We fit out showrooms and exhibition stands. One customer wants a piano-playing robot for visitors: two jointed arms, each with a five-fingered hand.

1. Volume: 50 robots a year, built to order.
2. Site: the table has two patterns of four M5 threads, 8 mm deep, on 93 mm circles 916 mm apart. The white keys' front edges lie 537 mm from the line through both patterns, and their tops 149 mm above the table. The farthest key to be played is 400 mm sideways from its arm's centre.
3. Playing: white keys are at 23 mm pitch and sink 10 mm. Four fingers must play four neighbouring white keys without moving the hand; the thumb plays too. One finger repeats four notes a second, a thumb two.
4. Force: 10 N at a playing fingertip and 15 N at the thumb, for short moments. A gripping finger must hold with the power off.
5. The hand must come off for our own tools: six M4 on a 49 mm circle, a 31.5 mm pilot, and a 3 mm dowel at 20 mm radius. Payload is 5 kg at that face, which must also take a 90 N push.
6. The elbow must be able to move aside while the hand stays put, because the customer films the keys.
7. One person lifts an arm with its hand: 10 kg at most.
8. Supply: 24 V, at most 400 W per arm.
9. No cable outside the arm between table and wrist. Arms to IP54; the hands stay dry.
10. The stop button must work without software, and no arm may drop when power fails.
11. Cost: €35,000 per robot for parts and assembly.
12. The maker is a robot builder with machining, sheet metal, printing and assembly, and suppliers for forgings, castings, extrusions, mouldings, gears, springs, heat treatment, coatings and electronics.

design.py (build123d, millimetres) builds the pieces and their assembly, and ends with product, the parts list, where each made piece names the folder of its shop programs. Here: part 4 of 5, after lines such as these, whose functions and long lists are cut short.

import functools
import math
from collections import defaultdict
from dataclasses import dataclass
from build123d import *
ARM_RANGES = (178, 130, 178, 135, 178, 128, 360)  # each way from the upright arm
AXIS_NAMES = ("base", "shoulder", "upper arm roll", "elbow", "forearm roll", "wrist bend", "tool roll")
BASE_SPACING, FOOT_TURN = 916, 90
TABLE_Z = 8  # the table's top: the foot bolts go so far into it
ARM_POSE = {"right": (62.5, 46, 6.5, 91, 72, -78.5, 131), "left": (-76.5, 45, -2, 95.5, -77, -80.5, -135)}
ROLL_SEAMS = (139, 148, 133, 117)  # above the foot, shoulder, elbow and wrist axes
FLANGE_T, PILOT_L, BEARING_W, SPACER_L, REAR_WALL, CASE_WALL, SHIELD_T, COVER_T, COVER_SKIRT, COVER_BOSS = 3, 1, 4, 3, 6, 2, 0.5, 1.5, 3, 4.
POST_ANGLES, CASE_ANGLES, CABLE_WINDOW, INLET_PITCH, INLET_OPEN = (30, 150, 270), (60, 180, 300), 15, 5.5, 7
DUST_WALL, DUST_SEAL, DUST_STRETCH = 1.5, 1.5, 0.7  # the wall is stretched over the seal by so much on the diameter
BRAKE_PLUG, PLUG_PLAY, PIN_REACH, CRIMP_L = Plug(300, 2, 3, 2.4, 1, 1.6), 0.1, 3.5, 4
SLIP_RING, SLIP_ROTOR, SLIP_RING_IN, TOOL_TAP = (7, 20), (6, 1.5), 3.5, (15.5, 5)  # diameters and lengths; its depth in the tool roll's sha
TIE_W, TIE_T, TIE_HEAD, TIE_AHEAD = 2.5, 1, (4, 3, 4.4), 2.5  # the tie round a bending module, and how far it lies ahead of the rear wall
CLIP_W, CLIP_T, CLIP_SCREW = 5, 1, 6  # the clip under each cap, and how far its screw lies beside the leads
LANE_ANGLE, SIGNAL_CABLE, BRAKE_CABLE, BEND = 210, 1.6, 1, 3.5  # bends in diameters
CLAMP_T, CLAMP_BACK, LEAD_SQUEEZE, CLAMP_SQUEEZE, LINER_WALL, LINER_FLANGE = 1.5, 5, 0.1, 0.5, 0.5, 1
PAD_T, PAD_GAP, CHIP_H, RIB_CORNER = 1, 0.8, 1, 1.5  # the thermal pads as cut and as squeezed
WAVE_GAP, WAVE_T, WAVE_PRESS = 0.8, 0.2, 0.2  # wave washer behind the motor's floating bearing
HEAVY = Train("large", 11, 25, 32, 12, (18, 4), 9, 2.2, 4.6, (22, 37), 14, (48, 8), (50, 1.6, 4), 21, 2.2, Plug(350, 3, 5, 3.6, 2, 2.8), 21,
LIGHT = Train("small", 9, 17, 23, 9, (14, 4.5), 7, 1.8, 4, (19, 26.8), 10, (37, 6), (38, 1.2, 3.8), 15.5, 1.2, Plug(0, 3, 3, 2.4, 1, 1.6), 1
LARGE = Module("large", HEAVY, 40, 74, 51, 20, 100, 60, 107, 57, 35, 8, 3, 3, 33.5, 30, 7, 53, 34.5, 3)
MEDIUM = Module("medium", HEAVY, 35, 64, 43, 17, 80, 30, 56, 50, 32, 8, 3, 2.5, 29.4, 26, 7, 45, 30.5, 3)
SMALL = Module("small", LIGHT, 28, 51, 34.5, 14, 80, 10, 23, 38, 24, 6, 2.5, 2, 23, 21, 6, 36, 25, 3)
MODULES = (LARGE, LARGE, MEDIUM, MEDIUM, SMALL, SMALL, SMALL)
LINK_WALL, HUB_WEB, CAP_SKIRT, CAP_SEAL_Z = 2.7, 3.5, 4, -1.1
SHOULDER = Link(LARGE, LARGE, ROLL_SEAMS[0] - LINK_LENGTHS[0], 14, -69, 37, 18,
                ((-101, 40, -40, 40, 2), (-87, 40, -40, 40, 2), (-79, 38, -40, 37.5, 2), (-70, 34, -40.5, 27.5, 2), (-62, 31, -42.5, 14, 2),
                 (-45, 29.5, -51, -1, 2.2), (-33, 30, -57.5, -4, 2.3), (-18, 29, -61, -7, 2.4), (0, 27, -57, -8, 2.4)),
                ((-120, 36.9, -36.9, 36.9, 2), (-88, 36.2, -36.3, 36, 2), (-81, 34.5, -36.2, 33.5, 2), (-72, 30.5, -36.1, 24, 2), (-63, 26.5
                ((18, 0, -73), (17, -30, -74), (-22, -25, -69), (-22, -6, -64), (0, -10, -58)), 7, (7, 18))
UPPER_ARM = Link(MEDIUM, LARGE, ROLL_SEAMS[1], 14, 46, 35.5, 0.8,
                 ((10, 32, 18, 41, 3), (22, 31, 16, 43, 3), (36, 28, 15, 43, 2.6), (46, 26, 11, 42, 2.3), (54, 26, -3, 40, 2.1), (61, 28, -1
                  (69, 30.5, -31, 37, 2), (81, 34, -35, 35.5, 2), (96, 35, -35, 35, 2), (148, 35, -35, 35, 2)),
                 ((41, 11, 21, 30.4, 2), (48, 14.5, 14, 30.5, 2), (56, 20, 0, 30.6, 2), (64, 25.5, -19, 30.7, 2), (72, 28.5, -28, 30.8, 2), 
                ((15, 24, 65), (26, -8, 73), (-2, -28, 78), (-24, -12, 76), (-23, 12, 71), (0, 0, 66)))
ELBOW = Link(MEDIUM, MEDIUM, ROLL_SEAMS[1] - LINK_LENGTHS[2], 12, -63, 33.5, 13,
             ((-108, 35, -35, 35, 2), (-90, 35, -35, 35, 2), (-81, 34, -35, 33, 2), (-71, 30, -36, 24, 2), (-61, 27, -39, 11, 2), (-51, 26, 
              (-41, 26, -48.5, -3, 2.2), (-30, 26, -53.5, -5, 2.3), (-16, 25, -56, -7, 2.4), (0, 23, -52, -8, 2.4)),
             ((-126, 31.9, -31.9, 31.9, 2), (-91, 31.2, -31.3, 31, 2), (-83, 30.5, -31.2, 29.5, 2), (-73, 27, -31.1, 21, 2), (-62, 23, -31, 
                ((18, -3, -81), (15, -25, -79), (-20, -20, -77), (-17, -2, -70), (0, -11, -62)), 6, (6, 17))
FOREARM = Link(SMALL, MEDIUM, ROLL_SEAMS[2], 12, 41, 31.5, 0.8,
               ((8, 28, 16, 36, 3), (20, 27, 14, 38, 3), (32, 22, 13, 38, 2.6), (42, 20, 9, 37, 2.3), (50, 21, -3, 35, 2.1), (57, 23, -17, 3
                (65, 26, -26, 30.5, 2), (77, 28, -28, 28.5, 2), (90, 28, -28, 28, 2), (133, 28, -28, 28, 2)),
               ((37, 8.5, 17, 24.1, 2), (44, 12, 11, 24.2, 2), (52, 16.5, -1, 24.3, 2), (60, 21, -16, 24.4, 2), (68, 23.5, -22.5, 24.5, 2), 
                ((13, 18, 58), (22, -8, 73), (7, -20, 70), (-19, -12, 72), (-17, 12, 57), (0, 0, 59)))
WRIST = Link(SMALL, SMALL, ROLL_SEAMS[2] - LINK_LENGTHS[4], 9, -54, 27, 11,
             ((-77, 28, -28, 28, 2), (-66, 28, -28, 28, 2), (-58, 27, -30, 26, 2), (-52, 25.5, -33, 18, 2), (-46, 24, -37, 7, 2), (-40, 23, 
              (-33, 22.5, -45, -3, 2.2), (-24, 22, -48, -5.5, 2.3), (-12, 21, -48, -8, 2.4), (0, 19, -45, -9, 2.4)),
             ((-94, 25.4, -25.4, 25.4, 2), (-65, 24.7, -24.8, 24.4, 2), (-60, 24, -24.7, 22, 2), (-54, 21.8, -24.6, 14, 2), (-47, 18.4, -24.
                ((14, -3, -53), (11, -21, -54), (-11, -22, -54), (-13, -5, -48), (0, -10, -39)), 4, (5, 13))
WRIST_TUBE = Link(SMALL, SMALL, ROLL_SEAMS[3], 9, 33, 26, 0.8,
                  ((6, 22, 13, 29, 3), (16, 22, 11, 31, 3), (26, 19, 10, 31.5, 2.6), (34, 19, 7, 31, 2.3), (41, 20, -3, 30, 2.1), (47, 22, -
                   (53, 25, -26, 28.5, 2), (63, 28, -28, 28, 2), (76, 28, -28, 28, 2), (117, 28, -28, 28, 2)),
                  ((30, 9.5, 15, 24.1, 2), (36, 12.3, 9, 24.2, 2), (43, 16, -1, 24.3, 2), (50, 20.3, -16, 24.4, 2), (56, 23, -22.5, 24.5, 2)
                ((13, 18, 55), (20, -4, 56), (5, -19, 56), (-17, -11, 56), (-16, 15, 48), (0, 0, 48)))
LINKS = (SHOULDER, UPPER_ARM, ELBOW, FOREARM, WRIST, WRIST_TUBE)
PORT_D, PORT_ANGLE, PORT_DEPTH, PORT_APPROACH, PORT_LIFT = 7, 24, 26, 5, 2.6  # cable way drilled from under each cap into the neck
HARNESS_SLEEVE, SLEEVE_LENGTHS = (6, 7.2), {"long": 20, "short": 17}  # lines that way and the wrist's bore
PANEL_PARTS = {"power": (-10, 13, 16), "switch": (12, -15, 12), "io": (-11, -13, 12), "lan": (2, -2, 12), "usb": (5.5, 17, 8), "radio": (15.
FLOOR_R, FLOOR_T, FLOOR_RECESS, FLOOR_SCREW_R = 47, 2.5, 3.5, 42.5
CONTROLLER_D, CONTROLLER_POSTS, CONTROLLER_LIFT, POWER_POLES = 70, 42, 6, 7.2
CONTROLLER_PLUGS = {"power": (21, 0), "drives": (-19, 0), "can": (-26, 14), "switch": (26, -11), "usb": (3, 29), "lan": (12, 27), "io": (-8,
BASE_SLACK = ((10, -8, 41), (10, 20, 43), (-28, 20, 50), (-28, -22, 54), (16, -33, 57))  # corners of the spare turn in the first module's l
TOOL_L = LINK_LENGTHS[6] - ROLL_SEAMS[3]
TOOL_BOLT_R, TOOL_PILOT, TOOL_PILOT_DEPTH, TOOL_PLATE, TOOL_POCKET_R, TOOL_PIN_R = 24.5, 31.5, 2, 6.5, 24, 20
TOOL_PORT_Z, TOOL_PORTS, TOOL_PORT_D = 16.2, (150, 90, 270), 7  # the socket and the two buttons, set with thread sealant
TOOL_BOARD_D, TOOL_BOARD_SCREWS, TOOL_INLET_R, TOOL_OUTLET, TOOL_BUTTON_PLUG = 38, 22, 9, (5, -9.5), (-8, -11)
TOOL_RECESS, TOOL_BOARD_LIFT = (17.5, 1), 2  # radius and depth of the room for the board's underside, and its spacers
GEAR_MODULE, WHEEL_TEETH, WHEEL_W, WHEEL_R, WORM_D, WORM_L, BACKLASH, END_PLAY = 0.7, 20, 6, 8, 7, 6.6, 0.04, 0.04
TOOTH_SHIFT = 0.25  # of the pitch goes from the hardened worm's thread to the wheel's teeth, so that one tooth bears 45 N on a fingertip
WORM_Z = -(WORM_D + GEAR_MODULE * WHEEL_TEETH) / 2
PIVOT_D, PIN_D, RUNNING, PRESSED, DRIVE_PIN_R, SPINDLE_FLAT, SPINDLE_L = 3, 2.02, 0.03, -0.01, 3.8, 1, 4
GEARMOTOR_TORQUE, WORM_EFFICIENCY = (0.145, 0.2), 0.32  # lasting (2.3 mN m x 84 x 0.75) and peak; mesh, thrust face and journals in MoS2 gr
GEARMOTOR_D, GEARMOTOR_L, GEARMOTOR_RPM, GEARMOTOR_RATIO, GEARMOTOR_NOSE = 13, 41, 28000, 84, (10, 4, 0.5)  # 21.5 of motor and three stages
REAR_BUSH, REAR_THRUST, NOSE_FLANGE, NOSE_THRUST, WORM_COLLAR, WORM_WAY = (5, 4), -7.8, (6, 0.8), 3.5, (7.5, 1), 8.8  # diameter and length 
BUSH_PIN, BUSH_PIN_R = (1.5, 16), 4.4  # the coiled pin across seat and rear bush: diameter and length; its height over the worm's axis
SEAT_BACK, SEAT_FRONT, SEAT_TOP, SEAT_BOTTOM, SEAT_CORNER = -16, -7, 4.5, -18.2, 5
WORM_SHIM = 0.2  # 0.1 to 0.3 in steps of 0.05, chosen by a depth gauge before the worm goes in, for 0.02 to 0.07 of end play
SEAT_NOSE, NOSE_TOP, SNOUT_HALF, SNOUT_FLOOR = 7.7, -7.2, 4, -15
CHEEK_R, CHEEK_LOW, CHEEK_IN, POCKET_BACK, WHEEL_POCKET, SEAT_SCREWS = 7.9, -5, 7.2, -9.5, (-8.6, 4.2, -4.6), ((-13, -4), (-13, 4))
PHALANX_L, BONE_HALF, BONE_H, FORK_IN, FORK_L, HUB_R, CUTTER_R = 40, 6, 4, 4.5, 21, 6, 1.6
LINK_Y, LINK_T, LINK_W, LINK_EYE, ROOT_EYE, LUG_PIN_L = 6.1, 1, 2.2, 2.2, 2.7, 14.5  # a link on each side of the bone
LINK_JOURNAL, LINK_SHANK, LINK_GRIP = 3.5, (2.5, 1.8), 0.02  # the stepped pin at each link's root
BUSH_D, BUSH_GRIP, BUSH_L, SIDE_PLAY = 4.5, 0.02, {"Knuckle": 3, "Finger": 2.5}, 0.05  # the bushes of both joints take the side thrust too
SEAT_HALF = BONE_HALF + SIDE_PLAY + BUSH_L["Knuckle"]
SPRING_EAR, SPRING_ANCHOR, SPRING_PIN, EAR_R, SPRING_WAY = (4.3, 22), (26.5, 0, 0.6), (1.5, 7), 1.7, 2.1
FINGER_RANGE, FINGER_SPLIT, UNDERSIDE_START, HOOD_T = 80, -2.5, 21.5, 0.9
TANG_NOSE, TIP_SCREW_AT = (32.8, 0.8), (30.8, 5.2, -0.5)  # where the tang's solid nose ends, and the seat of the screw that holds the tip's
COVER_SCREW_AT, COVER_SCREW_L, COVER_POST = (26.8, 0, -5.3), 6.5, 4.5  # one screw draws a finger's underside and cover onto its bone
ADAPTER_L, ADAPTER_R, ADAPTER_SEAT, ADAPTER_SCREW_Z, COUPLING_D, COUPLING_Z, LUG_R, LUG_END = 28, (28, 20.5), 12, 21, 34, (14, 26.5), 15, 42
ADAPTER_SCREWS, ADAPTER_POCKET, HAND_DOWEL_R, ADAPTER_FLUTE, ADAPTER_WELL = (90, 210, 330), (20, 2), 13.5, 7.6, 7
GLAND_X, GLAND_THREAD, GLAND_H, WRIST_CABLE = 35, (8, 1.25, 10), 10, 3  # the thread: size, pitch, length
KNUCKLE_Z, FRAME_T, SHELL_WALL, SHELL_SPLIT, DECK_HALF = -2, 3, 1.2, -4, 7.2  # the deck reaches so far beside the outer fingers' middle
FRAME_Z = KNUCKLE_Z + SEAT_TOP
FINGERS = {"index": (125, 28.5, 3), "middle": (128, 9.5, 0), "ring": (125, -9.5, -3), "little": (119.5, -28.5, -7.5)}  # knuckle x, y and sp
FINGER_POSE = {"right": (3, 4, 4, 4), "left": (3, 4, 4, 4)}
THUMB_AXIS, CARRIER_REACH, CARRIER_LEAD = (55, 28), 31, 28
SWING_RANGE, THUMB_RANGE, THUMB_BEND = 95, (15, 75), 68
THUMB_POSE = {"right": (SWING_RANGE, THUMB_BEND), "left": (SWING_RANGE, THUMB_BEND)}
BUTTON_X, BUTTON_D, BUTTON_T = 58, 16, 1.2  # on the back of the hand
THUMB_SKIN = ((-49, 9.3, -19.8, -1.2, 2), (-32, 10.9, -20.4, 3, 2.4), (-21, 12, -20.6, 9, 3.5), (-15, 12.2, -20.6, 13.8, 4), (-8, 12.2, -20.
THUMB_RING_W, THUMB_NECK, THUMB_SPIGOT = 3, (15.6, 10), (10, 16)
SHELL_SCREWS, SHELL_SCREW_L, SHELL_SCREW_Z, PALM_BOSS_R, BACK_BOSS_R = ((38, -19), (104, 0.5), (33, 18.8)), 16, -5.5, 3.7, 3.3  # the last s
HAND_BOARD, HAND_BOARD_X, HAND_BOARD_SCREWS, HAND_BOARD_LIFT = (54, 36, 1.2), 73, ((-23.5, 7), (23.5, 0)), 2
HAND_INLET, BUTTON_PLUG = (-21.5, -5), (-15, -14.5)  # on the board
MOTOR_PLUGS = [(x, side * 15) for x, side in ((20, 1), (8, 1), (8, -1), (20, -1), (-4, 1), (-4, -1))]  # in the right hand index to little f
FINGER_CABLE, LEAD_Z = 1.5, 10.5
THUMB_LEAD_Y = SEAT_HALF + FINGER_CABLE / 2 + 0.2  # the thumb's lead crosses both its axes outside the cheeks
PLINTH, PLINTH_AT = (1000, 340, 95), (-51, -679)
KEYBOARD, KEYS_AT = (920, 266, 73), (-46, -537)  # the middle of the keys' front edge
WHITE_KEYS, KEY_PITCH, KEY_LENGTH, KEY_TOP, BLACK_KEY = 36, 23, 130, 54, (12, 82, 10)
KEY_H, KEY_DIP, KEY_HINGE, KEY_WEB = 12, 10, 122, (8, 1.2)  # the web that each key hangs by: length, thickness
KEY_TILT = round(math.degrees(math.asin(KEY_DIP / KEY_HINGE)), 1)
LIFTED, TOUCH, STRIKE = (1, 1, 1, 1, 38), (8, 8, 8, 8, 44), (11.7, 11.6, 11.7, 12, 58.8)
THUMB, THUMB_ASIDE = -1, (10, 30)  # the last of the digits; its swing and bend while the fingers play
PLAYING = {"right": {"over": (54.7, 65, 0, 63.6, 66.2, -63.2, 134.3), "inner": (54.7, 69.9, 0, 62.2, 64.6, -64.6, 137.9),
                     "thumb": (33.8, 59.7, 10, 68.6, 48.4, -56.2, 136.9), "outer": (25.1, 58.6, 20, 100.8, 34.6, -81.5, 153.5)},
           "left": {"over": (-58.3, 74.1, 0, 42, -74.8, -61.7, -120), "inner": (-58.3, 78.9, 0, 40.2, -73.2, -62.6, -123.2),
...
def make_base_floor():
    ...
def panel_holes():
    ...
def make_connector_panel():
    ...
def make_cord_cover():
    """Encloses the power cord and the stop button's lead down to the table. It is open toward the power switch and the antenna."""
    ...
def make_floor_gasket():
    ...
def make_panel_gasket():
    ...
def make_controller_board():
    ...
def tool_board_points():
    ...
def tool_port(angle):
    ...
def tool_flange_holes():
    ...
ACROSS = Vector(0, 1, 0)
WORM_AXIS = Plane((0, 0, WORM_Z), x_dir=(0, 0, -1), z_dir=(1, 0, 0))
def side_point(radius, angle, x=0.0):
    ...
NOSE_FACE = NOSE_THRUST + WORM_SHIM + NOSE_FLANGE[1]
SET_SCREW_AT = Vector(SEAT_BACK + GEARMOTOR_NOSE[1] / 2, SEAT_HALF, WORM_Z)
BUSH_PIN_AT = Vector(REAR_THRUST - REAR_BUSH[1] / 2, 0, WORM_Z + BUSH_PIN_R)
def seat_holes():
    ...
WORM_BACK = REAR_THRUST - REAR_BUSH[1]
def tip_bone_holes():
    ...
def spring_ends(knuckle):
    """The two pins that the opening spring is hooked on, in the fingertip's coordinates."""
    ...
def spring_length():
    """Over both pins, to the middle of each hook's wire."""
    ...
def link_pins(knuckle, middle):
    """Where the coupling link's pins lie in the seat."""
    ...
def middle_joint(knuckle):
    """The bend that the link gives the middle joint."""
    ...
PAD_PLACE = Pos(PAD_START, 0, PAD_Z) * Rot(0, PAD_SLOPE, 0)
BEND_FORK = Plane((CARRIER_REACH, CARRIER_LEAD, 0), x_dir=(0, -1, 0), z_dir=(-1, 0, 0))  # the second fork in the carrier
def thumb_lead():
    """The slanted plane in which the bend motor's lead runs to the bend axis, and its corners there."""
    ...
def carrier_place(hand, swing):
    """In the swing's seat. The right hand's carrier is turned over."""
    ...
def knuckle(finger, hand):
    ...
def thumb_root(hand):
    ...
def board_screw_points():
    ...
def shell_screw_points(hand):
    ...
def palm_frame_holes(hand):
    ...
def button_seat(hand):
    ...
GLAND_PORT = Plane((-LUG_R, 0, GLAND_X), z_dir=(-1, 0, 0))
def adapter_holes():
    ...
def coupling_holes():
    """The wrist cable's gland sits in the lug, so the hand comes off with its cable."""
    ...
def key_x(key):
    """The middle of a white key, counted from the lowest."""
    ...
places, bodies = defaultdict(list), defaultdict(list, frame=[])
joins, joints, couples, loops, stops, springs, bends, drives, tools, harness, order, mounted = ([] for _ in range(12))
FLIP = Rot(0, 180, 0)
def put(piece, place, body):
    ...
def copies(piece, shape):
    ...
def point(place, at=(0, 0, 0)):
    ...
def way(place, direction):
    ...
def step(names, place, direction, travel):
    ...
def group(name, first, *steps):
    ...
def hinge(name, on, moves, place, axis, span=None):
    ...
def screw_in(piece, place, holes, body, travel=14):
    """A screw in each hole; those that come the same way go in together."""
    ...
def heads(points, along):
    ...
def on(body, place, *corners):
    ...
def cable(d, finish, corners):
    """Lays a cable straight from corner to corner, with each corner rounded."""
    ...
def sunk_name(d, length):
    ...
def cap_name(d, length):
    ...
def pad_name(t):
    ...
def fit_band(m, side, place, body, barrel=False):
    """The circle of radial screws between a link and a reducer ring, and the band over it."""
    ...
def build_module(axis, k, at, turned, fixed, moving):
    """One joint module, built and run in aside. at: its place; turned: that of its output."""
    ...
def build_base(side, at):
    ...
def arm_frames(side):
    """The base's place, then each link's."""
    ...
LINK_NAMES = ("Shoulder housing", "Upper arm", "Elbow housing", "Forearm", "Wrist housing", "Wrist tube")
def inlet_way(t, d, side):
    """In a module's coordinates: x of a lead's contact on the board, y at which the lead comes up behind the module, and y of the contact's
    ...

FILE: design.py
def in_bundle(t, d, side):
    """A lead's place in the round bundle of three."""
    reach = (t.bundle - d) / 2
    x = side * (d / 2 + 0.05)
    return Vector(x, -math.sqrt(reach ** 2 - x ** 2) if side else reach)


def harness_way(k, d, side):
    """A lead's corners in link k, from its joint's output through a clip or tie and a spare turn to the next board."""
    own = MODULES[k].train
    start = side * own.lane_pitch
    if k == 6:  # cut 60 longer, so that the flange is plugged in beside its seat; the spare length lies under the tool board
        return [(start, 0, -TOOL_PLATE - 3.7), (side * INLET_PITCH, TOOL_INLET_R, -TOOL_PLATE - 3.7)]
    link, m = LINKS[k], MODULES[k + 1]
    t = m.train
    *turn, rise = [Vector(corner) + DOWN * side * (own.wire + 0.3) for corner in link.slack]
    if k % 2:
        x, run, mouth = inlet_way(t, d, side)
        port, aside = cable_port(link), in_bundle(own, d, side)
        clip = bend_plane(link).from_local_coords(clip_spot(link) + UP * (own.bundle / 2 + CLIP_T)) + aside
        enters, leaves = (port["at"] + port["along"] * depth + aside - ACROSS * (HARNESS_SLEEVE[0] - own.bundle) / 2 for depth in (3, PORT_DEPTH + 5))
        return [(start, clip.Y, 0), clip + DOWN * CLIP_W, clip + UP * CLIP_W / 2, enters, leaves, *turn, (x, run, rise.Z), (x, run, link.roll_z + t.lane_z), (x, mouth, link.roll_z + t.lane_z)]
    x, run, _ = beside_case(m, d, side)
    past_tie, back = link.seam_y + t.wall_z, link.seam_y + t.lane_z
    return [(start, 0, turn[0].Z - 1), *turn, rise + Vector(x, 0), (x, rise.Y, -run), (x, past_tie, -run), (x, back, -run - 0.7 * d), (x, back, -t.inlet_r)]


def build_harness(k, at, angle, frame, fixed, moving):
    """Three loose leads leave a joint's board through the clamp, twist with the joint along its bore, and run on to the next board.
    Each is clipped or tied in the next link, free of twist at mid-travel, so no contact feels the joint turn. The tool roll has a slip ring instead."""
    t = MODULES[k].train
    low, high, first = t.lane_z + 12, t.flange_top - 4, LANE_ANGLE - 90
    twist = angle + 180 - first
    for d, finish, side in lane(t):
        helix = [polar(-side * t.lane_pitch, first + twist * n / 6, low + (high - low) * n / 6) for n in range(0, 7, 1 if side else 6)]
        clamped = onward_hole(t, side) - polar(CLAMP_BACK + CLAMP_T, LANE_ANGLE)
        tail = on(fixed, at * Pos(0, 0, t.lane_z), onward_hole(t, side), clamped, polar(-side * t.lane_pitch, first, -0.3 * d))
        onward = on(moving, frame, *harness_way(k, d, side))
        if k == 6:
            z = t.out_back + SLIP_RING_IN
            if side < 0:
                tail[:1] = on(fixed, at * Pos(0, 0, t.lane_z), onward_hole(t, side, True), onward_hole(t, side) - polar(CLAMP_BACK / 2, LANE_ANGLE))
            cable(d, finish, tail + on(fixed, at, polar(-side * t.lane_pitch, first, z - SLIP_ROTOR[1])))
            cable(d, finish, on(moving, at, polar(-side * t.lane_pitch, first + twist, z + SLIP_RING[1])) + onward)
        else:
            cable(d, finish, tail + on(fixed, at, helix[0]) + on(moving, at, *helix[1:]) + onward)


def build_arm(side):
    frames, pose = arm_frames(side), ARM_POSE[side]
    names = ["frame", *[f"{side} {name.lower()} link" for name in LINK_NAMES], f"{side} hand"]
    foot = frames[0] * Rot(0, 0, FOOT_TURN)
    holder = build_base(side, foot)
    for d, finish, lead in lane(HEAVY):
        (x, run, mouth), (plug_x, plug_y) = inlet_way(HEAVY, d, lead), CONTROLLER_PLUGS["drives" if lead else "can"]
        turn = [Vector(corner) + UP * lead * (HEAVY.wire + 0.3) for corner in BASE_SLACK]
        cable(d, finish, on("frame", foot, *[(plug_x, plug_y - lead * POWER_POLES / 2, z) for z in (CONTROLLER_Z + 1.6, turn[0].Z)], *turn)
              + on("frame", frames[0] * BASE_SEAM.location, (x, run, turn[-1].Z - ROLL_SEAMS[0]), (x, run, HEAVY.lane_z), (x, mouth, HEAVY.lane_z)))
    for k, m in enumerate(MODULES):
        axis, fixed, moving = f"{side} {AXIS_NAMES[k]}", names[k], names[k + 1]
        at = frames[k] * (BASE_SEAM if k == 0 else bend_plane(LINKS[k - 1]) if k % 2 else roll_plane(LINKS[k - 1])).location
        turned = at * Rot(0, 0, pose[k])
        hinge(axis, fixed, moving, frames[k + 1] if k % 2 else at, ACROSS if k % 2 else UP, (-ARM_RANGES[k] - pose[k], ARM_RANGES[k] - pose[k]))
        build_module(axis, k, at, turned, fixed, moving)
        build_harness(k, at, pose[k], frames[k + 1], fixed, moving)
        screws, band = fit_band(m, -1, at, fixed, k % 2)
        joins.append([band, holder, "press"])  # stretched over the link into its groove
        order.extend([step(f"@{axis}", at, UP, 80), *screws, {"put": [band], "in_place": "opened"}])
        if k == 6:
            holder = build_tool_flange(side, turned, moving)
            order.append(step(f"@{side} flange", at, UP, 25))
        else:
            holder = put(LINK_NAMES[k], frames[k + 1], moving)
            order.append(step(holder, at, UP, 25))
        if k % 2:
            link = LINKS[k]
            rim, port = turned * Pos(0, 0, link.end_y - link.seam_y), cable_port(link)
            cap, o_ring = put(f"Joint cap {m.name}", rim, moving), put(f"O-ring {m.cap_seal}", rim * Pos(0, 0, CAP_SEAL_Z), moving)
            mouth = frames[k + 1] * Plane(port["at"] + port["along"] * PORT_APPROACH, z_dir=port["along"]).location
            liner = put("Harness sleeve short" if m is SMALL else "Harness sleeve long", mouth, moving)
            clip = turned * Pos(clip_spot(link))
            joins.extend([[liner, holder, "press"], [o_ring, cap, "press"], [o_ring, holder, "press"]])
            order.extend([step(liner, mouth, DOWN, 20),
                          *screw_in(cap_name(m.screw, 12), turned, heads([polar(m.out_circle, a, web_top(link)) for a in axial_angles(m)], DOWN), moving, 30),
                          step(put(f"Cable clip {m.train.name}", clip, moving), at, UP, 20), *screw_in(cap_name(2, 5), clip, heads([(CLIP_SCREW, 0, 2 * CLIP_T)], DOWN), moving, 20),
                          group(f"{axis} cap", cap, {"put": [o_ring], "in_place": "opened"}), step(f"@{axis} cap", at, UP, 15)])
        else:
            screws, band = fit_band(m, 1, turned, moving)
            joins.append([band, holder, "press"])
            order.extend([*screws, {"put": [band], "in_place": "opened"}])
    tools.append({"on": holder, "at": point(frames[7]), "payload_kg": 5})
    build_hand(side, frames[7], names[7], holder)

def build_tool_flange(side, at, body):
    flange, board = put("Tool flange", at, body), at * Pos(0, 0, TOOL_L - TOOL_PLATE + TOOL_RECESS[1] - TOOL_BOARD_LIFT) * FLIP
    ports = [step(put(name, at * tool_port(a).location, body), at, polar(1, a), 12) for name, a in zip(("Tool socket", "Wrist button", "Wrist button"), TOOL_PORTS)]
    order.append(group(f"{side} flange", flange,
                       step([put("Tool board spacer", board * Pos(p + DOWN * TOOL_BOARD_LIFT), body) for p in tool_board_points()], at, DOWN, 25), step(put("Tool board", board, body), at, DOWN, 25),
                       *screw_in(cap_name(2, 6), board, heads([p + UP * 1.2 for p in tool_board_points()], DOWN), body, 30), *ports))
    for angle, d, finish, round_by, (x, y) in zip(TOOL_PORTS, (2, 1, 1), ("black", "white", "white"), ((205,), (55, 15, 335), ()), (TOOL_OUTLET, TOOL_BUTTON_PLUG, TOOL_BUTTON_PLUG)):
        cable(d, finish, on(body, at, polar(SMALL.skin_r - 7, angle, TOOL_PORT_Z), *[polar(19.5 - 1.5 * d, a, TOOL_PORT_Z) for a in (angle, *round_by)]) + on(body, board, (x, y, 2.4)))
    return flange


def along_y(place, y):
    """Stands a piece's z along the y of a finger."""
    return place * Pos(0, y, 0) * Rot(-90, 0, 0)


def build_worm_drive(name, at, angle, seat_body, wheel_body, fork, home=0):
    """The seat with worm and gearmotor as a group, the steps that pin the wheel in its fork, and the step of the knuckle pin."""
    worm_body, lever, axis = f"{name} worm", at * Rot(0, angle, 0), at * WORM_AXIS.location
    spun, (pilot, _, flat) = axis * Rot(0, 0, WHEEL_TEETH * angle), GEARMOTOR_NOSE
    seat, motor = put("Knuckle seat", at, seat_body), put("Gearmotor", axis * Pos(0, 0, SEAT_BACK), seat_body)
    nose_bush, rear_bush = put("Worm nose bush", axis * Pos(0, 0, NOSE_FACE), seat_body), put("Worm rear bush", axis * Pos(0, 0, WORM_BACK), seat_body)
    bushes = [put("Knuckle bush", along_y(at * Rot(0, 0, turn), -SEAT_HALF), seat_body) for turn in (0, 180)]
    set_screw = put("Set screw M2x4", along_y(at * Pos(SET_SCREW_AT), pilot / 2 - flat + 4 - SEAT_HALF), seat_body)
    bush_pin = put("Rear bush pin", along_y(at * Pos(BUSH_PIN_AT), -BUSH_PIN[1] / 2), seat_body)
    worm, shaft = put("Worm", spun, worm_body), put("Gearmotor shaft", spun * Pos(0, 0, SEAT_BACK), worm_body)
    shim = put("Worm shim", spun * Pos(0, 0, NOSE_THRUST), worm_body)
    wheel, drive_pin = put("Worm wheel", along_y(lever, 0), wheel_body), put("Drive pin", along_y(lever * Pos(DRIVE_PIN_R, 0, 0), -BONE_HALF), wheel_body)
    pin = put("Knuckle pin", along_y(at, SIDE_PLAY - SEAT_HALF), wheel_body)
    joins.extend([[pin, fork, "press"], [drive_pin, fork, "press"], [drive_pin, wheel, "glue"], *[[piece, seat, "press"] for piece in (nose_bush, rear_bush, bush_pin, *bushes)]])
    hinge(worm_body, seat_body, worm_body, axis, UP)
    couples.append({"follows": worm_body, "drive": name, "ratio": WHEEL_TEETH, "between": [worm, wheel]})
    stops.append({"joint": name, "at": home - angle, "between": [fork, seat]})
    rated, peak = (round(torque * WHEEL_TEETH * WORM_EFFICIENCY, 2) for torque in GEARMOTOR_TORQUE)  # the peak: 10 N at a playing fingertip, 17 N at the thumb
    drives.append({"joint": name, "by": [motor, shaft], "rated": rated, "peak": peak, "speed": round(6 * GEARMOTOR_RPM / GEARMOTOR_RATIO / WHEEL_TEETH)})
    drive = group(f"{name} drive", seat, step(bushes[0], at, -ACROSS, 8), step(bushes[1], at, ACROSS, 8),
                  *[step(piece, axis, DOWN, 30) for piece in (nose_bush, shim, worm, rear_bush)], step(bush_pin, at, ACROSS, 20),
                  step([motor, shaft], axis, DOWN, 30), step(set_screw, at, ACROSS, 8))
    return seat, drive, [step(wheel, lever, (-1, 0, 0), 20), step(drive_pin, at, ACROSS, 15)], step(pin, at, ACROSS, 22)


def build_finger(name, at, angle, palm):
    first, second, link_body = f"{name} phalanx", f"{name} tip", f"{name} link"
    lever = at * Rot(0, angle, 0)
    tip = lever * Pos(PHALANX_L, 0, 0) * Rot(0, middle_joint(angle), 0)
    (root, lug), (ear, anchor) = link_pins(angle, middle_joint(angle)), spring_ends(angle)
    bone, cover, underside = (put(piece, lever, first) for piece in ("Finger bone", "Finger cover", "Finger underside"))
    tip_bone, tip_cover, pad = put("Fingertip bone", tip, second), put("Fingertip cover", tip, second), put("Fingertip pad", tip * PAD_PLACE, second)
    middle_pin = put("Middle pin", along_y(lever * Pos(PHALANX_L, 0, 0), -BONE_HALF), first)
    bushes = [put("Finger bush", along_y(tip * Rot(0, 0, turn), -BONE_HALF), second) for turn in (0, 180)]
    links = [put("Coupling link", at * Plane(root + ACROSS * y, x_dir=lug - root, z_dir=ACROSS).location, link_body) for y in (LINK_Y, -LINK_Y - LINK_T)]
    root_pins = [put("Link pin", along_y(at * Pos(root) * Rot(0, 0, turn), LINK_Y), palm) for turn in (0, 180)]
    lug_pin = put("Lug pin", along_y(at * Pos(lug), -LUG_PIN_L / 2), second)
    ear_pin, anchor_pin = (put("Anchor pin", along_y(tip * Pos(end), -SPRING_PIN[1] / 2), body) for end, body in ((ear, first), (anchor, second)))
    spring = put("Finger spring", tip * Plane((ear + anchor) / 2, x_dir=ACROSS.cross(anchor - ear), z_dir=anchor - ear).location * Pos(0, 0, -spring_length() / 2), second)
    springs.append({"copy": spring, "from": [first, point(tip, ear)], "to": [second, point(tip, anchor)]})
    hinge(name, palm, first, at, ACROSS, (-angle, FINGER_RANGE - angle))
    hinge(f"{name} middle joint", first, second, tip, ACROSS)
    hinge(link_body, palm, link_body, at * Pos(root + ACROSS * (LINK_Y + LINK_T / 2)), ACROSS)
    loops.append({"between": [link_body, second], "at": point(at, lug + ACROSS * (LINK_Y + LINK_T / 2)), "axis": way(at, ACROSS)})
    seat, drive, wheel_steps, pin_step = build_worm_drive(name, at, angle, palm, first, bone)
    for link, pin, inward in zip(links, root_pins, (-ACROSS, ACROSS)):
        drive["steps"] += [step(pin, at, inward, 4), step(link, at, inward, 2)]
    joins.extend([[middle_pin, bone, "press"], [ear_pin, bone, "press"], *[[pin, seat, "press"] for pin in root_pins], *[[piece, tip_bone, "press"] for piece in (lug_pin, anchor_pin, *bushes)],
                  [pad, tip_cover, "glue"]])
    return group(name, bone, *wheel_steps, step(ear_pin, at, ACROSS, 12), group(second, tip_bone, step(bushes[0], at, -ACROSS, 8), step([bushes[1], anchor_pin], at, ACROSS, 12)),
                 step(f"@{second}", lever, side_point(1, -15), 15), step(middle_pin, at, ACROSS, 15), drive, step(f"@{name} drive", at, DOWN, 25), pin_step,
                 step(lug_pin, at, ACROSS, 18), step(spring, tip, UP, 10), step(tip_cover, tip, UP, 20), step(pad, tip * PAD_PLACE, DOWN, 8),
                 *screw_in(sunk_name(2, 5), tip, heads([TIP_SCREW_AT], -ACROSS), second),
                 step(cover, lever, UP, 20), step(underside, lever, DOWN, 8), *screw_in("Cover screw", lever, heads([COVER_SCREW_AT], UP), first))


def build_thumb(side, at, hand, palm):
    """Built aside with both its drives, where a press reaches the pins; then it slides into the palm, motor first. Its boot is pulled over it last."""
    swing, bend = THUMB_POSE[side]
    swing_name, bend_name, carrier_body, thumb_body = f"{side} thumb swing", f"{side} thumb bend", f"{side} thumb carrier", f"{side} thumb"
    lever = at * carrier_place(hand, swing)
    thumb = lever * BEND_FORK.location * Rot(0, -bend, 0)
    end = thumb * Pos(THUMB_SKIN[0][0], 0, WORM_Z) * Rot(0, -90, 0) * Rot(0, 0, -90)
    carrier, boot = put("Thumb carrier", lever, carrier_body), put(f"Thumb boot {side}", lever, carrier_body)
    shell, band, tip = put("Thumb shell", thumb, thumb_body), put("Thumb ring", end, thumb_body), put("Thumb tip", end * Pos(0, 0, THUMB_RING_W), thumb_body)
    hinge(swing_name, palm, carrier_body, at, ACROSS, (-swing, SWING_RANGE - swing))
    hinge(bend_name, carrier_body, thumb_body, thumb, -ACROSS, (THUMB_RANGE[0] - bend, THUMB_RANGE[1] - bend))
    swing_seat, swing_drive, swing_wheel, swing_pin = build_worm_drive(swing_name, at, swing, palm, carrier_body, carrier)
    bend_seat, bend_drive, bend_wheel, bend_pin = build_worm_drive(bend_name, thumb, bend, thumb_body, carrier_body, carrier, THUMB_RANGE[0])
    joins.extend([[band, shell, "glue"], [tip, shell, "glue"], [boot, carrier, "press"]])
    (slant, lead), palm_place = thumb_lead(), at * thumb_root(hand).inverse()
    cable(FINGER_CABLE, "black", on(thumb_body, thumb * slant, *lead) + on(carrier_body, lever, (CARRIER_REACH, THUMB_LEAD_Y, THUMB_LEAD_Y), (12, THUMB_LEAD_Y, 0))
          + on(palm, palm_place, *[(THUMB_AXIS[0] + THUMB_LEAD_Y, hand * (THUMB_AXIS[1] - y), z) for y, z in ((0, KNUCKLE_Z), (6, LEAD_Z))], (HAND_BOARD_X + MOTOR_PLUGS[4][0], hand * MOTOR_PLUGS[4][1], LEAD_Z)))
    shell_screws = screw_in(sunk_name(2, 5), thumb, heads([(x, y, SEAT_TOP + 2) for x, y in SEAT_SCREWS], DOWN), thumb_body, 8)
    bends.append([boot, shell])
    built = group(thumb_body, carrier, *swing_wheel, *bend_wheel,
                  *[fitted for name, place, drive, pin in ((bend_name, thumb, bend_drive, bend_pin), (swing_name, at, swing_drive, swing_pin))
                    for fitted in (drive, {"put": [f"@{name} drive"], "path": [way(place, (0, 0, -1.8)), way(place, (-30, 0, 0))]}, pin)],
                  step(shell, end, UP, 50), *shell_screws, step(band, end, UP, 20), step(tip, end, UP, 20))
    return [built, step(f"@{thumb_body}", at, (1, 0, 0), 70)]


def build_hand(side, flange, body, flange_copy):
    hand = 1 if side == "right" else -1
    at = flange * Plane((0, 0, 0), x_dir=(0, 0, 1), z_dir=(1, 0, 0)).location
    holes, top = palm_frame_holes(hand), FRAME_Z + FRAME_T
    board, gland, seat = at * Pos(HAND_BOARD_X, 0, top + HAND_BOARD_LIFT), flange * GLAND_PORT.location, at * button_seat(hand).location
    back, button = put(f"Back shell {side}", at, body), put("Hand button", seat, body)
    steps = [step(put("Wrist coupling", flange, body), at, (-1, 0, 0), 25), *screw_in(sunk_name(2.5, 12), at, holes[10:14], body), step(put("Cable gland", gland, body), gland, UP, 12)]
    for finger, angle in zip(FINGERS, FINGER_POSE[side]):
        steps += [build_finger(f"{side} {finger} finger", at * knuckle(finger, hand), angle, body), step(f"@{side} {finger} finger", at, DOWN, 30)]
    steps += [*screw_in(sunk_name(2, 8), at, holes[:8], body), step(put(f"Palm shell {side}", at, body), at, DOWN, 30),
              *build_thumb(side, at * thumb_root(hand), hand, body), *screw_in(sunk_name(2, 8), at, holes[8:10], body),
              step([put("Hand board spacer", at * Pos(x, y, top), body) for x, y in board_screw_points()], at, UP, 10), step(put("Hand board", board, body), at, UP, 15),
              *screw_in(cap_name(2, 6), board, heads([(x, y, HAND_BOARD[2]) for x, y in HAND_BOARD_SCREWS], DOWN), body),
              group(f"{side} back", back, step(button, seat, UP, 10)), step(f"@{side} back", at, UP, 30),
              *screw_in("Shell screw", at, heads([(x, y, SHELL_SCREW_Z) for x, y in shell_screw_points(hand)], UP), body, 35),
              {"put": [f"Thumb boot {side}-1"], "in_place": "opened"}]
    adapter, socket = put("Wrist adapter", flange, body), flange * Pos(0, 0, -TOOL_L) * tool_port(TOOL_PORTS[0]).location
    dowels = [put("Flange dowel", flange * Pos(spot + DOWN * 5), body) for spot in (polar(TOOL_PIN_R, 90), Vector(HAND_DOWEL_R, 0, COUPLING_Z[0]))]
    plug = put("Tool plug", socket, body)
    on_board = lambda x, y: (HAND_BOARD_X + x, y, LEAD_Z)
    cable(WRIST_CABLE, "black", on(body, socket, (0, 0, 16), (0, 0, 34)) + on(body, gland, (0, 0, GLAND_H + 30)) + on(body, at, (GLAND_X, 0, LEAD_Z + 0.5), on_board(*HAND_INLET)))
    cable(1, "white", on(body, seat, (0, 0, 0), (0, 0, -4.2)) + on(body, at, on_board(*BUTTON_PLUG)))
    outlet = (SEAT_BACK - GEARMOTOR_L + 5, 0, WORM_Z + GEARMOTOR_D / 2)
    for finger, (x, y) in zip(FINGERS, MOTOR_PLUGS[:4][::hand]):
        past = math.copysign(22.5, y)  # the board's edge
        rises = [(HAND_BOARD_X + x - 1, past, z) for z in (0, LEAD_Z)] if finger in ("middle", "ring") else [(HAND_BOARD_X + x - 3, past, LEAD_Z + 1.8)]
        cable(FINGER_CABLE, "black", on(body, at * knuckle(finger, hand), outlet) + on(body, at, *rises, on_board(x, y)))
    cable(FINGER_CABLE, "black", on(body, at * thumb_root(hand), outlet, (outlet[0] - 2, 0, LEAD_Z + 2.5 - KNUCKLE_Z)) + on(body, at, on_board(MOTOR_PLUGS[5][0], hand * MOTOR_PLUGS[5][1])))
    joins.extend([[dowels[0], flange_copy, "press"], [dowels[1], adapter, "press"], [button, back, "glue"],
                  [plug, f"Tool socket-{len(places['Tool socket'])}", "press"]])  # the plug latches in its socket
    order.extend([step(dowels[0], flange, UP, 10), group(f"{side} adapter", adapter, step(dowels[1], flange, UP, 20)), step(f"@{side} adapter", flange, UP, 15),
                  *screw_in(cap_name(4, 16), flange, adapter_holes()[:6], body, 35),
                  group(f"{side} hand", put(f"Palm frame {side}", at, body), *steps), step(f"@{side} hand", flange, UP, 25),
                  *screw_in(sunk_name(3, 10), flange, [h for h in adapter_holes() if "countersink" in h], body, 20), step(plug, socket, UP, 12)])


def arms_to(stage):
    return {f"{side} {axis}": 0 if stage is None else round(PLAYING[side][stage][k] - ARM_POSE[side][k], 1) for side in ARM_POSE for k, axis in enumerate(AXIS_NAMES)}


def digit_to(side, digit, angle):
    if digit == THUMB:
        return {f"{side} thumb bend": round(angle - THUMB_POSE[side][1], 1)}
    return {f"{side} {list(FINGERS)[digit]} finger": round(angle - FINGER_POSE[side][digit], 1)}


def thumbs_to(swing, bend):
    return {f"{side} thumb {axis}": angle - drawn for side in ARM_POSE for axis, angle, drawn in zip(("swing", "bend"), (swing, bend), THUMB_POSE[side])}


def fingers_lifted():
    return {joint: angle for side in ARM_POSE for digit in range(len(FINGERS)) for joint, angle in digit_to(side, digit, LIFTED[digit]).items()}


def note(stage, right, left):
    """These digits come down on their keys, take them to the bed and let them up again."""
    touch, down = fingers_lifted(), {}
    for side, digits in (("right", right), ("left", left)):
        for digit in digits:
            key = f"key {KEYS_UNDER[side][stage][digit]}"
            touch.update({**digit_to(side, digit, TOUCH[digit]), key: 0})
            down.update({**digit_to(side, digit, STRIKE[digit]), key: KEY_TILT})
    seconds = 0.15 if THUMB in right else 0.07
    return [(touch, 0.12), (down, seconds), (touch, seconds)]


def performance():
    lifted, aside = fingers_lifted(), thumbs_to(*THUMB_ASIDE)
    moves = [({**arms_to("over"), **aside, **lifted}, 1.2), (arms_to("inner"), 0.3), *[move for k in range(4) for move in note("inner", (k,), (3 - k,))], (lifted, 0.12),
             (arms_to("thumb"), 0.4), (arms_to("outer"), 0.4), *note("outer", (0, 2), (1, 3)), *note("outer", (1, 3), (0, 2)), (lifted, 0.12),
             (arms_to("thumb"), 0.4), (thumbs_to(SWING_RANGE, LIFTED[THUMB]), 0.9), *note("thumb", (THUMB,), (THUMB,)), (thumbs_to(SWING_RANGE, LIFTED[THUMB]), 0.1),
             (arms_to(None), 0.7), (dict.fromkeys([*aside, *lifted], 0), 0.6)]
    state = {}
    return [{"move": (state := {**state, **move}), "seconds": seconds} for move, seconds in moves]


def build_keyboard():
    at = Pos(*KEYS_AT, TABLE_Z + PLINTH[2])
    plinth = put("Plinth", Pos(*PLINTH_AT, TABLE_Z), "frame")
    case, spine, black_keys = (put(name, at, "frame") for name in ("Keyboard case", "Key spine", "Black keys"))
    played = sorted(key for stages in KEYS_UNDER.values() for keys in stages.values() for key in keys)
    white_keys = [put("White key", at * Pos(key_x(key), 0, 0), f"key {key}" if key in played else "frame") for key in range(WHITE_KEYS)]
    for key in played:
        hinge(f"key {key}", "frame", f"key {key}", at * Pos(key_x(key), -KEY_HINGE, KEY_TOP - KEY_WEB[1] / 2), (-1, 0, 0), (0, KEY_TILT))
        joints[-1]["flexes"] = spine
    joins.append([case, plinth, "rests"])
    mounted.append(plinth)
    order.extend([step(plinth, at, UP, 30), step([case, spine, black_keys, *white_keys], at, (0, -1, 0), 300)])


# ======== Parts list ========
WHITE, SILVER, DARK = "#e6e3da paint", "#a9adb0 paint", "#23262c plastic"
ALLOY, STRONG_ALLOY = "aluminium 6061-T6", "aluminium 7075-T6"
CAP_SCREWS = ((2, 5), (2, 6), (2, 8), (2.5, 6), (2.5, 8), (2.5, 12), (3, 8), (3, 12), (4, 16), (5, 16))
SUNK_SCREWS = ((2, 5), (2, 8), (2, 10), (2.5, 6), (2.5, 12), (3, 8), (3, 10))
pieces = {}


def made(name, material, finish, holes=()):
    pieces[name] = {"folder": name.lower().replace(" ", "_"), "material": material, "finish": finish, **({"threads": threads(holes)} if threads(holes) else {})}


def bought(name, what, material, grams, finish=None, **more):
    pieces[name] = {"bought": what, "material": material, "grams": grams, "finish": finish or material, **more}


def stud(d, pitch, length):
    return [{"male": True, "d": d, "pitch": pitch, "from": [0, 0, 0], "to": [0, 0, length]}]


def list_arm_pieces():
    made("Base", "aluminium A356", WHITE, foot_holes() + base_cross_holes())
    made("Base floor", "aluminium 5052-H32", "aluminium", floor_holes())
    made("Connector panel", "aluminium 5052-H32", "dark grey paint", panel_holes())
    made("Cord cover", "PA12", DARK)
    for name in ("Floor gasket", "Panel gasket"):
        made(name, "rubber EPDM", "black rubber")
    made("Tool flange", ALLOY, WHITE, tool_flange_holes())
    for k, (name, link) in enumerate(zip(LINK_NAMES, LINKS)):
        made(name, "aluminium A356", WHITE, moved([clip_hole(link)], bend_plane(link)) if k % 2 else ())
    for name in ("Controller board", "Tool board", "Drive board large", "Drive board small"):
        made(name, "FR4", "green plastic")
    bought("Controller standoff", "hexagon standoff M2.5 x 6, male and female", "brass", 0.6, threads=standoff_threads(2.5, CONTROLLER_LIFT, FLOOR_T))
    bought("Power socket", "keyed panel socket 16 mm, 2 poles, 30 V 25 A", "brass", 12, "chrome", threads=stud(16, 1, -12))
    bought("Power plug", "keyed cable plug 16 mm, 2 poles, 30 V 25 A, with cable clamp", "brass", 18, "black plastic")
    bought("Power switch", "latching push switch 12 mm, 36 V 2 A", "stainless steel", 8, threads=stud(12, 1, -12))
    bought("Stop and IO socket", "keyed panel socket M12, 8 poles", "brass", 9, "chrome", threads=stud(12, 1, -12))
    bought("Ethernet socket", "keyed panel socket M12 D-coded", "brass", 9, "chrome", threads=stud(12, 1, -12))
    bought("USB socket", "keyed panel socket M8, 4 poles", "brass", 4, "chrome", threads=stud(8, 1, -12))
    bought("Antenna jack", "bulkhead coaxial jack with lead and plug", "brass", 3, "chrome", threads=stud(6, 1, -12))
    bought("Antenna", "angled 2.4 GHz rod antenna with coupling nut", "ABS", 6, "black plastic")
    bought("Tool socket", "keyed miniature socket M7, 6 poles, 24 V 3 A", "brass", 3, "chrome", threads=stud(TOOL_PORT_D, 0.75, -7))
    bought("Wrist button", "push button M7, 24 V 0.5 A", "stainless steel", 2, "#2f9e5b plastic", threads=stud(TOOL_PORT_D, 0.75, -7))
    bought("Tool board spacer", "nylon spacer 2.2 x 4 x 2", "PA6", 0.02, "white plastic")
    for m, grams, torque in ((LARGE, (187, 187, 18, 150, 205, 55), 0.9), (MEDIUM, (146, 146, 15, 95, 145, 36), 0.55), (SMALL, (71, 71, 10, 55, 64, 19), 0.2)):
        size = m.name
        made(f"Joint cap {size}", "acetal (POM)", "#2e3442 plastic")
        made(f"Band {size}", "rubber EPDM", "black rubber")
        made(f"Motor housing {size}", ALLOY, "aluminium")
        made(f"Rear housing {size}", ALLOY, "aluminium", rear_housing_holes(m))
        made(f"Output shaft {size}", STRONG_ALLOY, "aluminium")
        made(f"Shield plate {size}", "galvanised steel DX51D", "zinc steel")
        made(f"Module cover {size}", ALLOY, "aluminium")
        made(f"Dust wall {size}", "rubber EPDM", "black rubber")
        bought(f"Cable tie {size}", f"cable tie {TIE_W} x {50 * math.ceil(m.case_r / 6.5)}, heat stabilised", "PA6", 0.5, "black plastic", flexible=True)
        reducer = f"strain wave reducer size {m.size}, ratio {m.ratio}, flat, with crossed roller output bearing, collars and dowels"
        motor = f"frameless brushless motor {m.stator_d} x {m.train.stack}, 24 V, {torque} N m"
        bought(f"Reducer fixed ring {size}", reducer, "steel", grams[0], "chrome", threads=threads(reducer_holes(m, -1)))
        bought(f"Reducer output ring {size}", reducer, "steel", grams[1], "chrome", threads=threads(reducer_holes(m, 1)))
        bought(f"Flexspline {size}", reducer, "steel", grams[2])
        bought(f"Wave generator {size}", reducer, "steel", grams[3])
        bought(f"Stator {size}", motor, "steel", grams[4], "copper")
        bought(f"Rotor {size}", motor, "steel", grams[5], "blackened steel")
    for bore in [size for m in MODULES for size in (m.seal, m.cap_seal)] + [d for _, _, d in PANEL_PARTS.values()]:
        pieces[f"O-ring {bore}"] = {"bought": f"ORING {bore}x1"}
    for t, numbers, grams, torque in ((HEAVY, (6705, 6701), (7, 3, 60), 0.8), (LIGHT, (6703, 679), (4, 2, 28), 0.2)):
        size = t.name
        made(f"Motor shaft {size}", STRONG_ALLOY, "dark grey anodised aluminium")
        made(f"Rotor spacer {size}", ALLOY, "aluminium")
        brake = f"spring-applied power-off brake {t.brake[0]} x {t.brake[1]}, 24 V 4 W, {torque} N m"
        bought(f"Brake {size}", brake, "steel", grams[2], "blackened steel")
        bought(f"Brake disc {size}", brake, "steel", grams[2] / 12)
        bought(f"Shaft seal {size}", f"PTFE rotary seal {t.shaft_d} x {t.shaft_d + 4} x 2 with NBR O-ring and retaining rings", "PTFE", 0.4, "white plastic")
        bought(f"Lead sleeve {size}", f"silicone cable sleeve {t.phase_lead} x {t.sleeve_d} x {REAR_WALL}", "silicone", 0.03, "black rubber")
        bought(pad_name(t), "self-adhesive thermal pad {:g} x {:g} x {:g}, 6 W/mK".format(*pad_size(t), PAD_T), "silicone", 0.003 * math.prod(pad_size(t)), "grey rubber")
        bought(f"Dust seal {size}", f"PTFE glide ring {t.hub_d} x {t.hub_d + 2 * DUST_SEAL:g} x {DUST_WALL}, dry running", "PTFE", 0.35, "white plastic")
        bought(f"Motor plug {size}", f"plug, 3 poles, pitch {t.motor_plug.pitch}, with {t.motor_plug.pin} mm crimp pins of {25 if t is HEAVY else 8} A", "PA6", t.motor_plug.pin ** 2 / 2, "white plastic")
        bought(f"Pin socket {t.motor_plug.pin}", f"gilt solder-in receptacle for a {t.motor_plug.pin} mm pin, open at both ends, {25 if t is HEAVY else 8} A", "brass", 0.04 * t.motor_plug.pin)
        bought(f"Cable clip {size}", f"cushioned P-clip for a bundle of {t.bundle:g}, {CLIP_W} wide, for M2", "PA6", 0.2, "black plastic")
        bought(f"Bore liner {size}", f"flanged PTFE cable sleeve {t.cable_bore - 2 * LINER_WALL:g} x {t.cable_bore}", "PTFE", t.cable_bore / 5, "white plastic")
        bought(f"Wave washer {size}", f"wave washer for a bearing of {t.bearing_d}, {t.wave[0]} waves, {t.wave[1]} high, 25 N at {WAVE_GAP}", "spring steel", 0.15, flexible=True)
        made(f"Lead clamp {size}", "rubber EPDM", "black rubber")
        for name, d in zip(("Joint", "Motor"), t.discs):
            bought(f"{name} encoder ring {size}", f"reflective absolute code disc {d:g} on its hub", "aluminium", round(d ** 2 / 400, 1), "chrome")
        bought(f"Board standoff {size}", f"hexagon standoff M2 x {post_length(t):g}, male and female", "brass", 0.7, threads=standoff_threads(2, post_length(t), 6))
        for number, sizes, mass in zip(numbers, ((t.shaft_d, t.bearing_d, BEARING_W), (t.out_d, *t.out_bearing)), grams):
            for part, share in (("inner", 0.4), ("outer", 0.6)):
                bought(f"Bearing {number} {part} ring", "sealed ball bearing {}-2RS, {} x {} x {}, clearance C4".format(number, *sizes), "steel", mass * share)  # its pressed ring takes up part of the clearance
    bought("Brake plug", f"plug, 2 poles, pitch {BRAKE_PLUG.pitch}, with {BRAKE_PLUG.pin} mm crimp pins", "PA6", 0.2, "white plastic")
    bought("Bore liner short", pieces["Bore liner small"]["bought"] + ", cut short", "PTFE", 0.9, "white plastic")
    slip_ring = "miniature capsule slip ring {} x {}, 12 gold rings of 1 A: five each for plus and minus, two for CAN".format(*SLIP_RING)
    bought("Slip ring", slip_ring, "stainless steel", 2.2)
    bought("Slip ring rotor", slip_ring, "brass", 0.8)
    for kind, length in SLEEVE_LENGTHS.items():
        bought(f"Harness sleeve {kind}", "silicone cable sleeve {} x {} x {}".format(*HARNESS_SLEEVE, length), "silicone", 0.015 * length, "black rubber")
    bought("Rotor key", "parallel key DIN 6885 A 2 x 2 x 8", "steel", 0.24)
    # Every machine screw goes in with medium thread lock.
    pieces.update({cap_name(d, length): {"bought": f"ISO4762 M{d}x{length}"} for d, length in CAP_SCREWS})
    pieces.update({sunk_name(d, length): {"bought": f"ISO10642 M{d}x{length}"} for d, length in SUNK_SCREWS})


def list_hand_pieces():
    black = "black anodised aluminium"
    made("Wrist adapter", ALLOY, WHITE, adapter_holes())
    made("Wrist coupling", ALLOY, "aluminium", coupling_holes())
    made("Hand board", "FR4", "green plastic")
    made("Knuckle seat", STRONG_ALLOY, black, seat_holes())
    made("Worm", "case-hardening steel 16MnCr5", "steel")
    made("Finger spring", "spring steel", "steel")
    made("Coupling link", "stainless spring steel 301", "stainless steel")
    made("Thumb ring", ALLOY, "aluminium")
    made("Fingertip bone", STRONG_ALLOY, black, tip_bone_holes())
    for name in ("Finger bone", "Thumb carrier"):
        made(name, STRONG_ALLOY, black)
    for name in ("Finger cover", "Fingertip cover"):
        made(name, "PA12", SILVER)
    for name in ("Finger underside", "Thumb shell"):
        made(name, "PA12", DARK)
    for name in ("Fingertip pad", "Thumb tip"):
        made(name, "rubber NBR", "black rubber")
    for side in ARM_POSE:
        made(f"Palm frame {side}", STRONG_ALLOY, black, palm_frame_holes(1 if side == "right" else -1))
        made(f"Back shell {side}", "PA12", SILVER)
        made(f"Palm shell {side}", "PA12", DARK)
        made(f"Thumb boot {side}", "silicone", "black rubber")
    gearmotor = (f"brushless gear motor {GEARMOTOR_D} mm, 24 V 6 W, {GEARMOTOR_RPM} rpm, planetary {GEARMOTOR_RATIO}:1, "
                 "{} N m at 0.31 A ({} at 0.42 A peak), with three Hall sensors".format(*GEARMOTOR_TORQUE))
    bought("Gearmotor", gearmotor, "steel", 27)
    bought("Gearmotor shaft", gearmotor, "steel", 0.4)
    bought("Worm wheel", f"throated worm wheel, module {GEAR_MODULE}, {WHEEL_TEETH} teeth cut {TOOTH_SHIFT} thick, aluminium bronze CuAl10Ni5Fe4, finish bored", "bronze", 7)
    bought("Worm shim", f"hardened shim ring DIN 988 {PIVOT_D} x {NOSE_FLANGE[0]} x {WORM_SHIM}", "spring steel", 0.03)
    for joint, length in BUSH_L.items():
        bought(f"{joint} bush", f"oil-filled sintered bronze bush {PIVOT_D} x {BUSH_D} x {length}", "bronze", 0.06 * length)
    bought("Worm nose bush", f"flanged bronze bush {PIVOT_D} x {BUSH_D} x {SEAT_NOSE - NOSE_THRUST - WORM_SHIM:g}", "bronze", 0.4)
    bought("Worm rear bush", f"oil-filled sintered bronze bush {REAR_BUSH[0]} x {GEARMOTOR_NOSE[0]} x {REAR_BUSH[1]}", "bronze", 1.6)
    bought("Rear bush pin", "coiled roll pin {} x {}".format(*BUSH_PIN), "steel", 0.16)
    bought("Anchor pin", "coiled roll pin {} x {}".format(*SPRING_PIN), "steel", 0.07)
    bought("Hand button", f"self-adhesive membrane push button {BUTTON_D} mm, 24 V 50 mA, with lead and plug", "PET", 0.4, DARK)
    bought("Hand board spacer", "nylon spacer 2.2 x 4 x 2", "PA6", 0.02, "white plastic")
    bought("Tool plug", "keyed miniature cable plug, 6 poles, 24 V 3 A, with cable clamp", "brass", 4, "chrome")
    bought("Cable gland", "cable gland M8 x 1.25, long thread, for 2.5 to 3.5 mm cable", "brass", 7, "chrome", threads=stud(*GLAND_THREAD[:2], -GLAND_THREAD[2]))
    pieces.update({"Shell screw": {"bought": f"TAPPING 2.2x{SHELL_SCREW_L}"}, "Flange dowel": {"bought": "ISO2338 3x8"}, "Knuckle pin": {"bought": "ISO2338 3x18"}, "Middle pin": {"bought": "ISO2338 3x12"},
                   "Set screw M2x4": {"bought": "ISO4026 M2x4"}, "Cover screw": {"bought": f"TAPPING 2.2x{COVER_SCREW_L}"}})
    for name, length in (("Drive pin", 2 * BONE_HALF), ("Lug pin", LUG_PIN_L)):
        bought(name, f"hardened and ground oversize dowel pin {PIN_D} h6 x {length}", "steel", length / 40)
    bought("Link pin", f"hardened and ground stepped locating pin, head {LINK_JOURNAL} e7, shank {LINK_SHANK[0] + LINK_GRIP:g} h6", "steel", 0.15)


def list_props():
    keyboard = "electronic keyboard, 61 keys"
    bought("Plinth", "display plinth", "MDF", 4500, "#62625e paint", prop=True)
    bought("Keyboard case", keyboard, "ABS", 2100, "#1e2024 plastic", prop=True)
    bought("Key spine", keyboard, "ABS", 80, "#eeeeea plastic", prop=True)
    bought("White key", keyboard, "ABS", 13, "#eeeeea plastic", prop=True)
    bought("Black keys", keyboard, "ABS", 150, "#16171a plastic", prop=True)


if __name__ == "__main__":
    for arm in ARM_POSE:
        build_arm(arm)
    build_keyboard()
    list_arm_pieces()
    list_hand_pieces()
    list_props()
    assembly = Compound(children=[
        *copies("Base", make_base()),  # Base

        *copies("Base floor", make_base_floor()),  # Base floor
        *copies("Floor gasket", make_floor_gasket()),  # Floor gasket
        *copies("Panel gasket", make_panel_gasket()),  # Panel gasket
        *copies("Connector panel", make_connector_panel()),  # Connector panel
        *copies("Cord cover", make_cord_cover()),  # Cord cover
        *copies("Controller board", make_controller_board()),  # Controller board
        *copies("Controller standoff", make_standoff(2.5, CONTROLLER_LIFT, FLOOR_T)),  # Controller standoff
        *copies("Power socket", make_panel_part(PANEL_PARTS["power"][2], 5, 12, True)),  # Power socket
        *copies("Power switch", make_panel_part(PANEL_PARTS["switch"][2], 2.5, 12, False)),  # Power switch
        *copies("Stop and IO socket", make_panel_part(PANEL_PARTS["io"][2], 5, 12, True)),  # Stop and IO socket
        *copies("Ethernet socket", make_panel_part(PANEL_PARTS["lan"][2], 5, 12, True)),  # Ethernet socket
        *copies("USB socket", make_panel_part(PANEL_PARTS["usb"][2], 5, 12, True)),  # USB socket
        *copies("Antenna jack", make_panel_part(PANEL_PARTS["radio"][2], 6, 12, True)),  # Antenna jack
        *copies("Antenna", make_antenna()),  # Antenna
        *copies("Power plug", make_plug(PANEL_PARTS["power"][2], 36)),  # Power plug
        *copies("Shoulder housing", make_barrel_link(SHOULDER)),  # Shoulder housing
        *copies("Upper arm", make_tube_link(UPPER_ARM)),  # Upper arm
        *copies("Elbow housing", make_barrel_link(ELBOW)),  # Elbow housing
        *copies("Forearm", make_tube_link(FOREARM)),  # Forearm
        *copies("Wrist housing", make_barrel_link(WRIST)),  # Wrist housing
        *copies("Wrist tube", make_tube_link(WRIST_TUBE)),  # Wrist tube
        *copies("Joint cap large", make_joint_cap(LARGE)),  # Joint cap large
        *copies("Band large", make_band(LARGE)),  # Band large
        *copies("Motor housing large", make_motor_housing(LARGE)),  # Motor housing large
        *copies("Rear housing large", make_rear_housing(LARGE)),  # Rear housing large
        *copies("Output shaft large", make_output_shaft(LARGE)),  # Output shaft large
        *copies("Shield plate large", make_shield(LARGE)),  # Shield plate large
        *copies("Module cover large", make_module_cover(LARGE)),  # Module cover large
        *copies("Dust wall large", make_dust_wall(LARGE)),  # Dust wall large
        *copies("Cable tie large", make_cable_tie(LARGE)),  # Cable tie large
        *copies("Stator large", make_stator(LARGE)),  # Stator large
        *copies("Rotor large", make_rotor(LARGE)),  # Rotor large
        *copies("Reducer fixed ring large", make_reducer_ring(LARGE, -1)),  # Reducer fixed ring large
        *copies("Reducer output ring large", make_reducer_ring(LARGE, 1)),  # Reducer output ring large
        *copies("Flexspline large", make_flexspline(LARGE)),  # Flexspline large
        *copies("Wave generator large", make_wave_generator(LARGE)),  # Wave generator large
        *copies("Joint cap medium", make_joint_cap(MEDIUM)),  # Joint cap medium
        *copies("Band medium", make_band(MEDIUM)),  # Band medium
        *copies("Motor housing medium", make_motor_housing(MEDIUM)),  # Motor housing medium
        *copies("Rear housing medium", make_rear_housing(MEDIUM)),  # Rear housing medium
        *copies("Output shaft medium", make_output_shaft(MEDIUM)),  # Output shaft medium
        *copies("Shield plate medium", make_shield(MEDIUM)),  # Shield plate medium
        *copies("Module cover medium", make_module_cover(MEDIUM)),  # Module cover medium
        *copies("Dust wall medium", make_dust_wall(MEDIUM)),  # Dust wall medium
        *copies("Cable tie medium", make_cable_tie(MEDIUM)),  # Cable tie medium
        *copies("Stator medium", make_stator(MEDIUM)),  # Stator medium
        *copies("Rotor medium", make_rotor(MEDIUM)),  # Rotor medium
        *copies("Reducer fixed ring medium", make_reducer_ring(MEDIUM, -1)),  # Reducer fixed ring medium
        *copies("Reducer output ring medium", make_reducer_ring(MEDIUM, 1)),  # Reducer output ring medium
        *copies("Flexspline medium", make_flexspline(MEDIUM)),  # Flexspline medium
        *copies("Wave generator medium", make_wave_generator(MEDIUM)),  # Wave generator medium
        *copies("Joint cap small", make_joint_cap(SMALL)),  # Joint cap small
        *copies("Band small", make_band(SMALL)),  # Band small
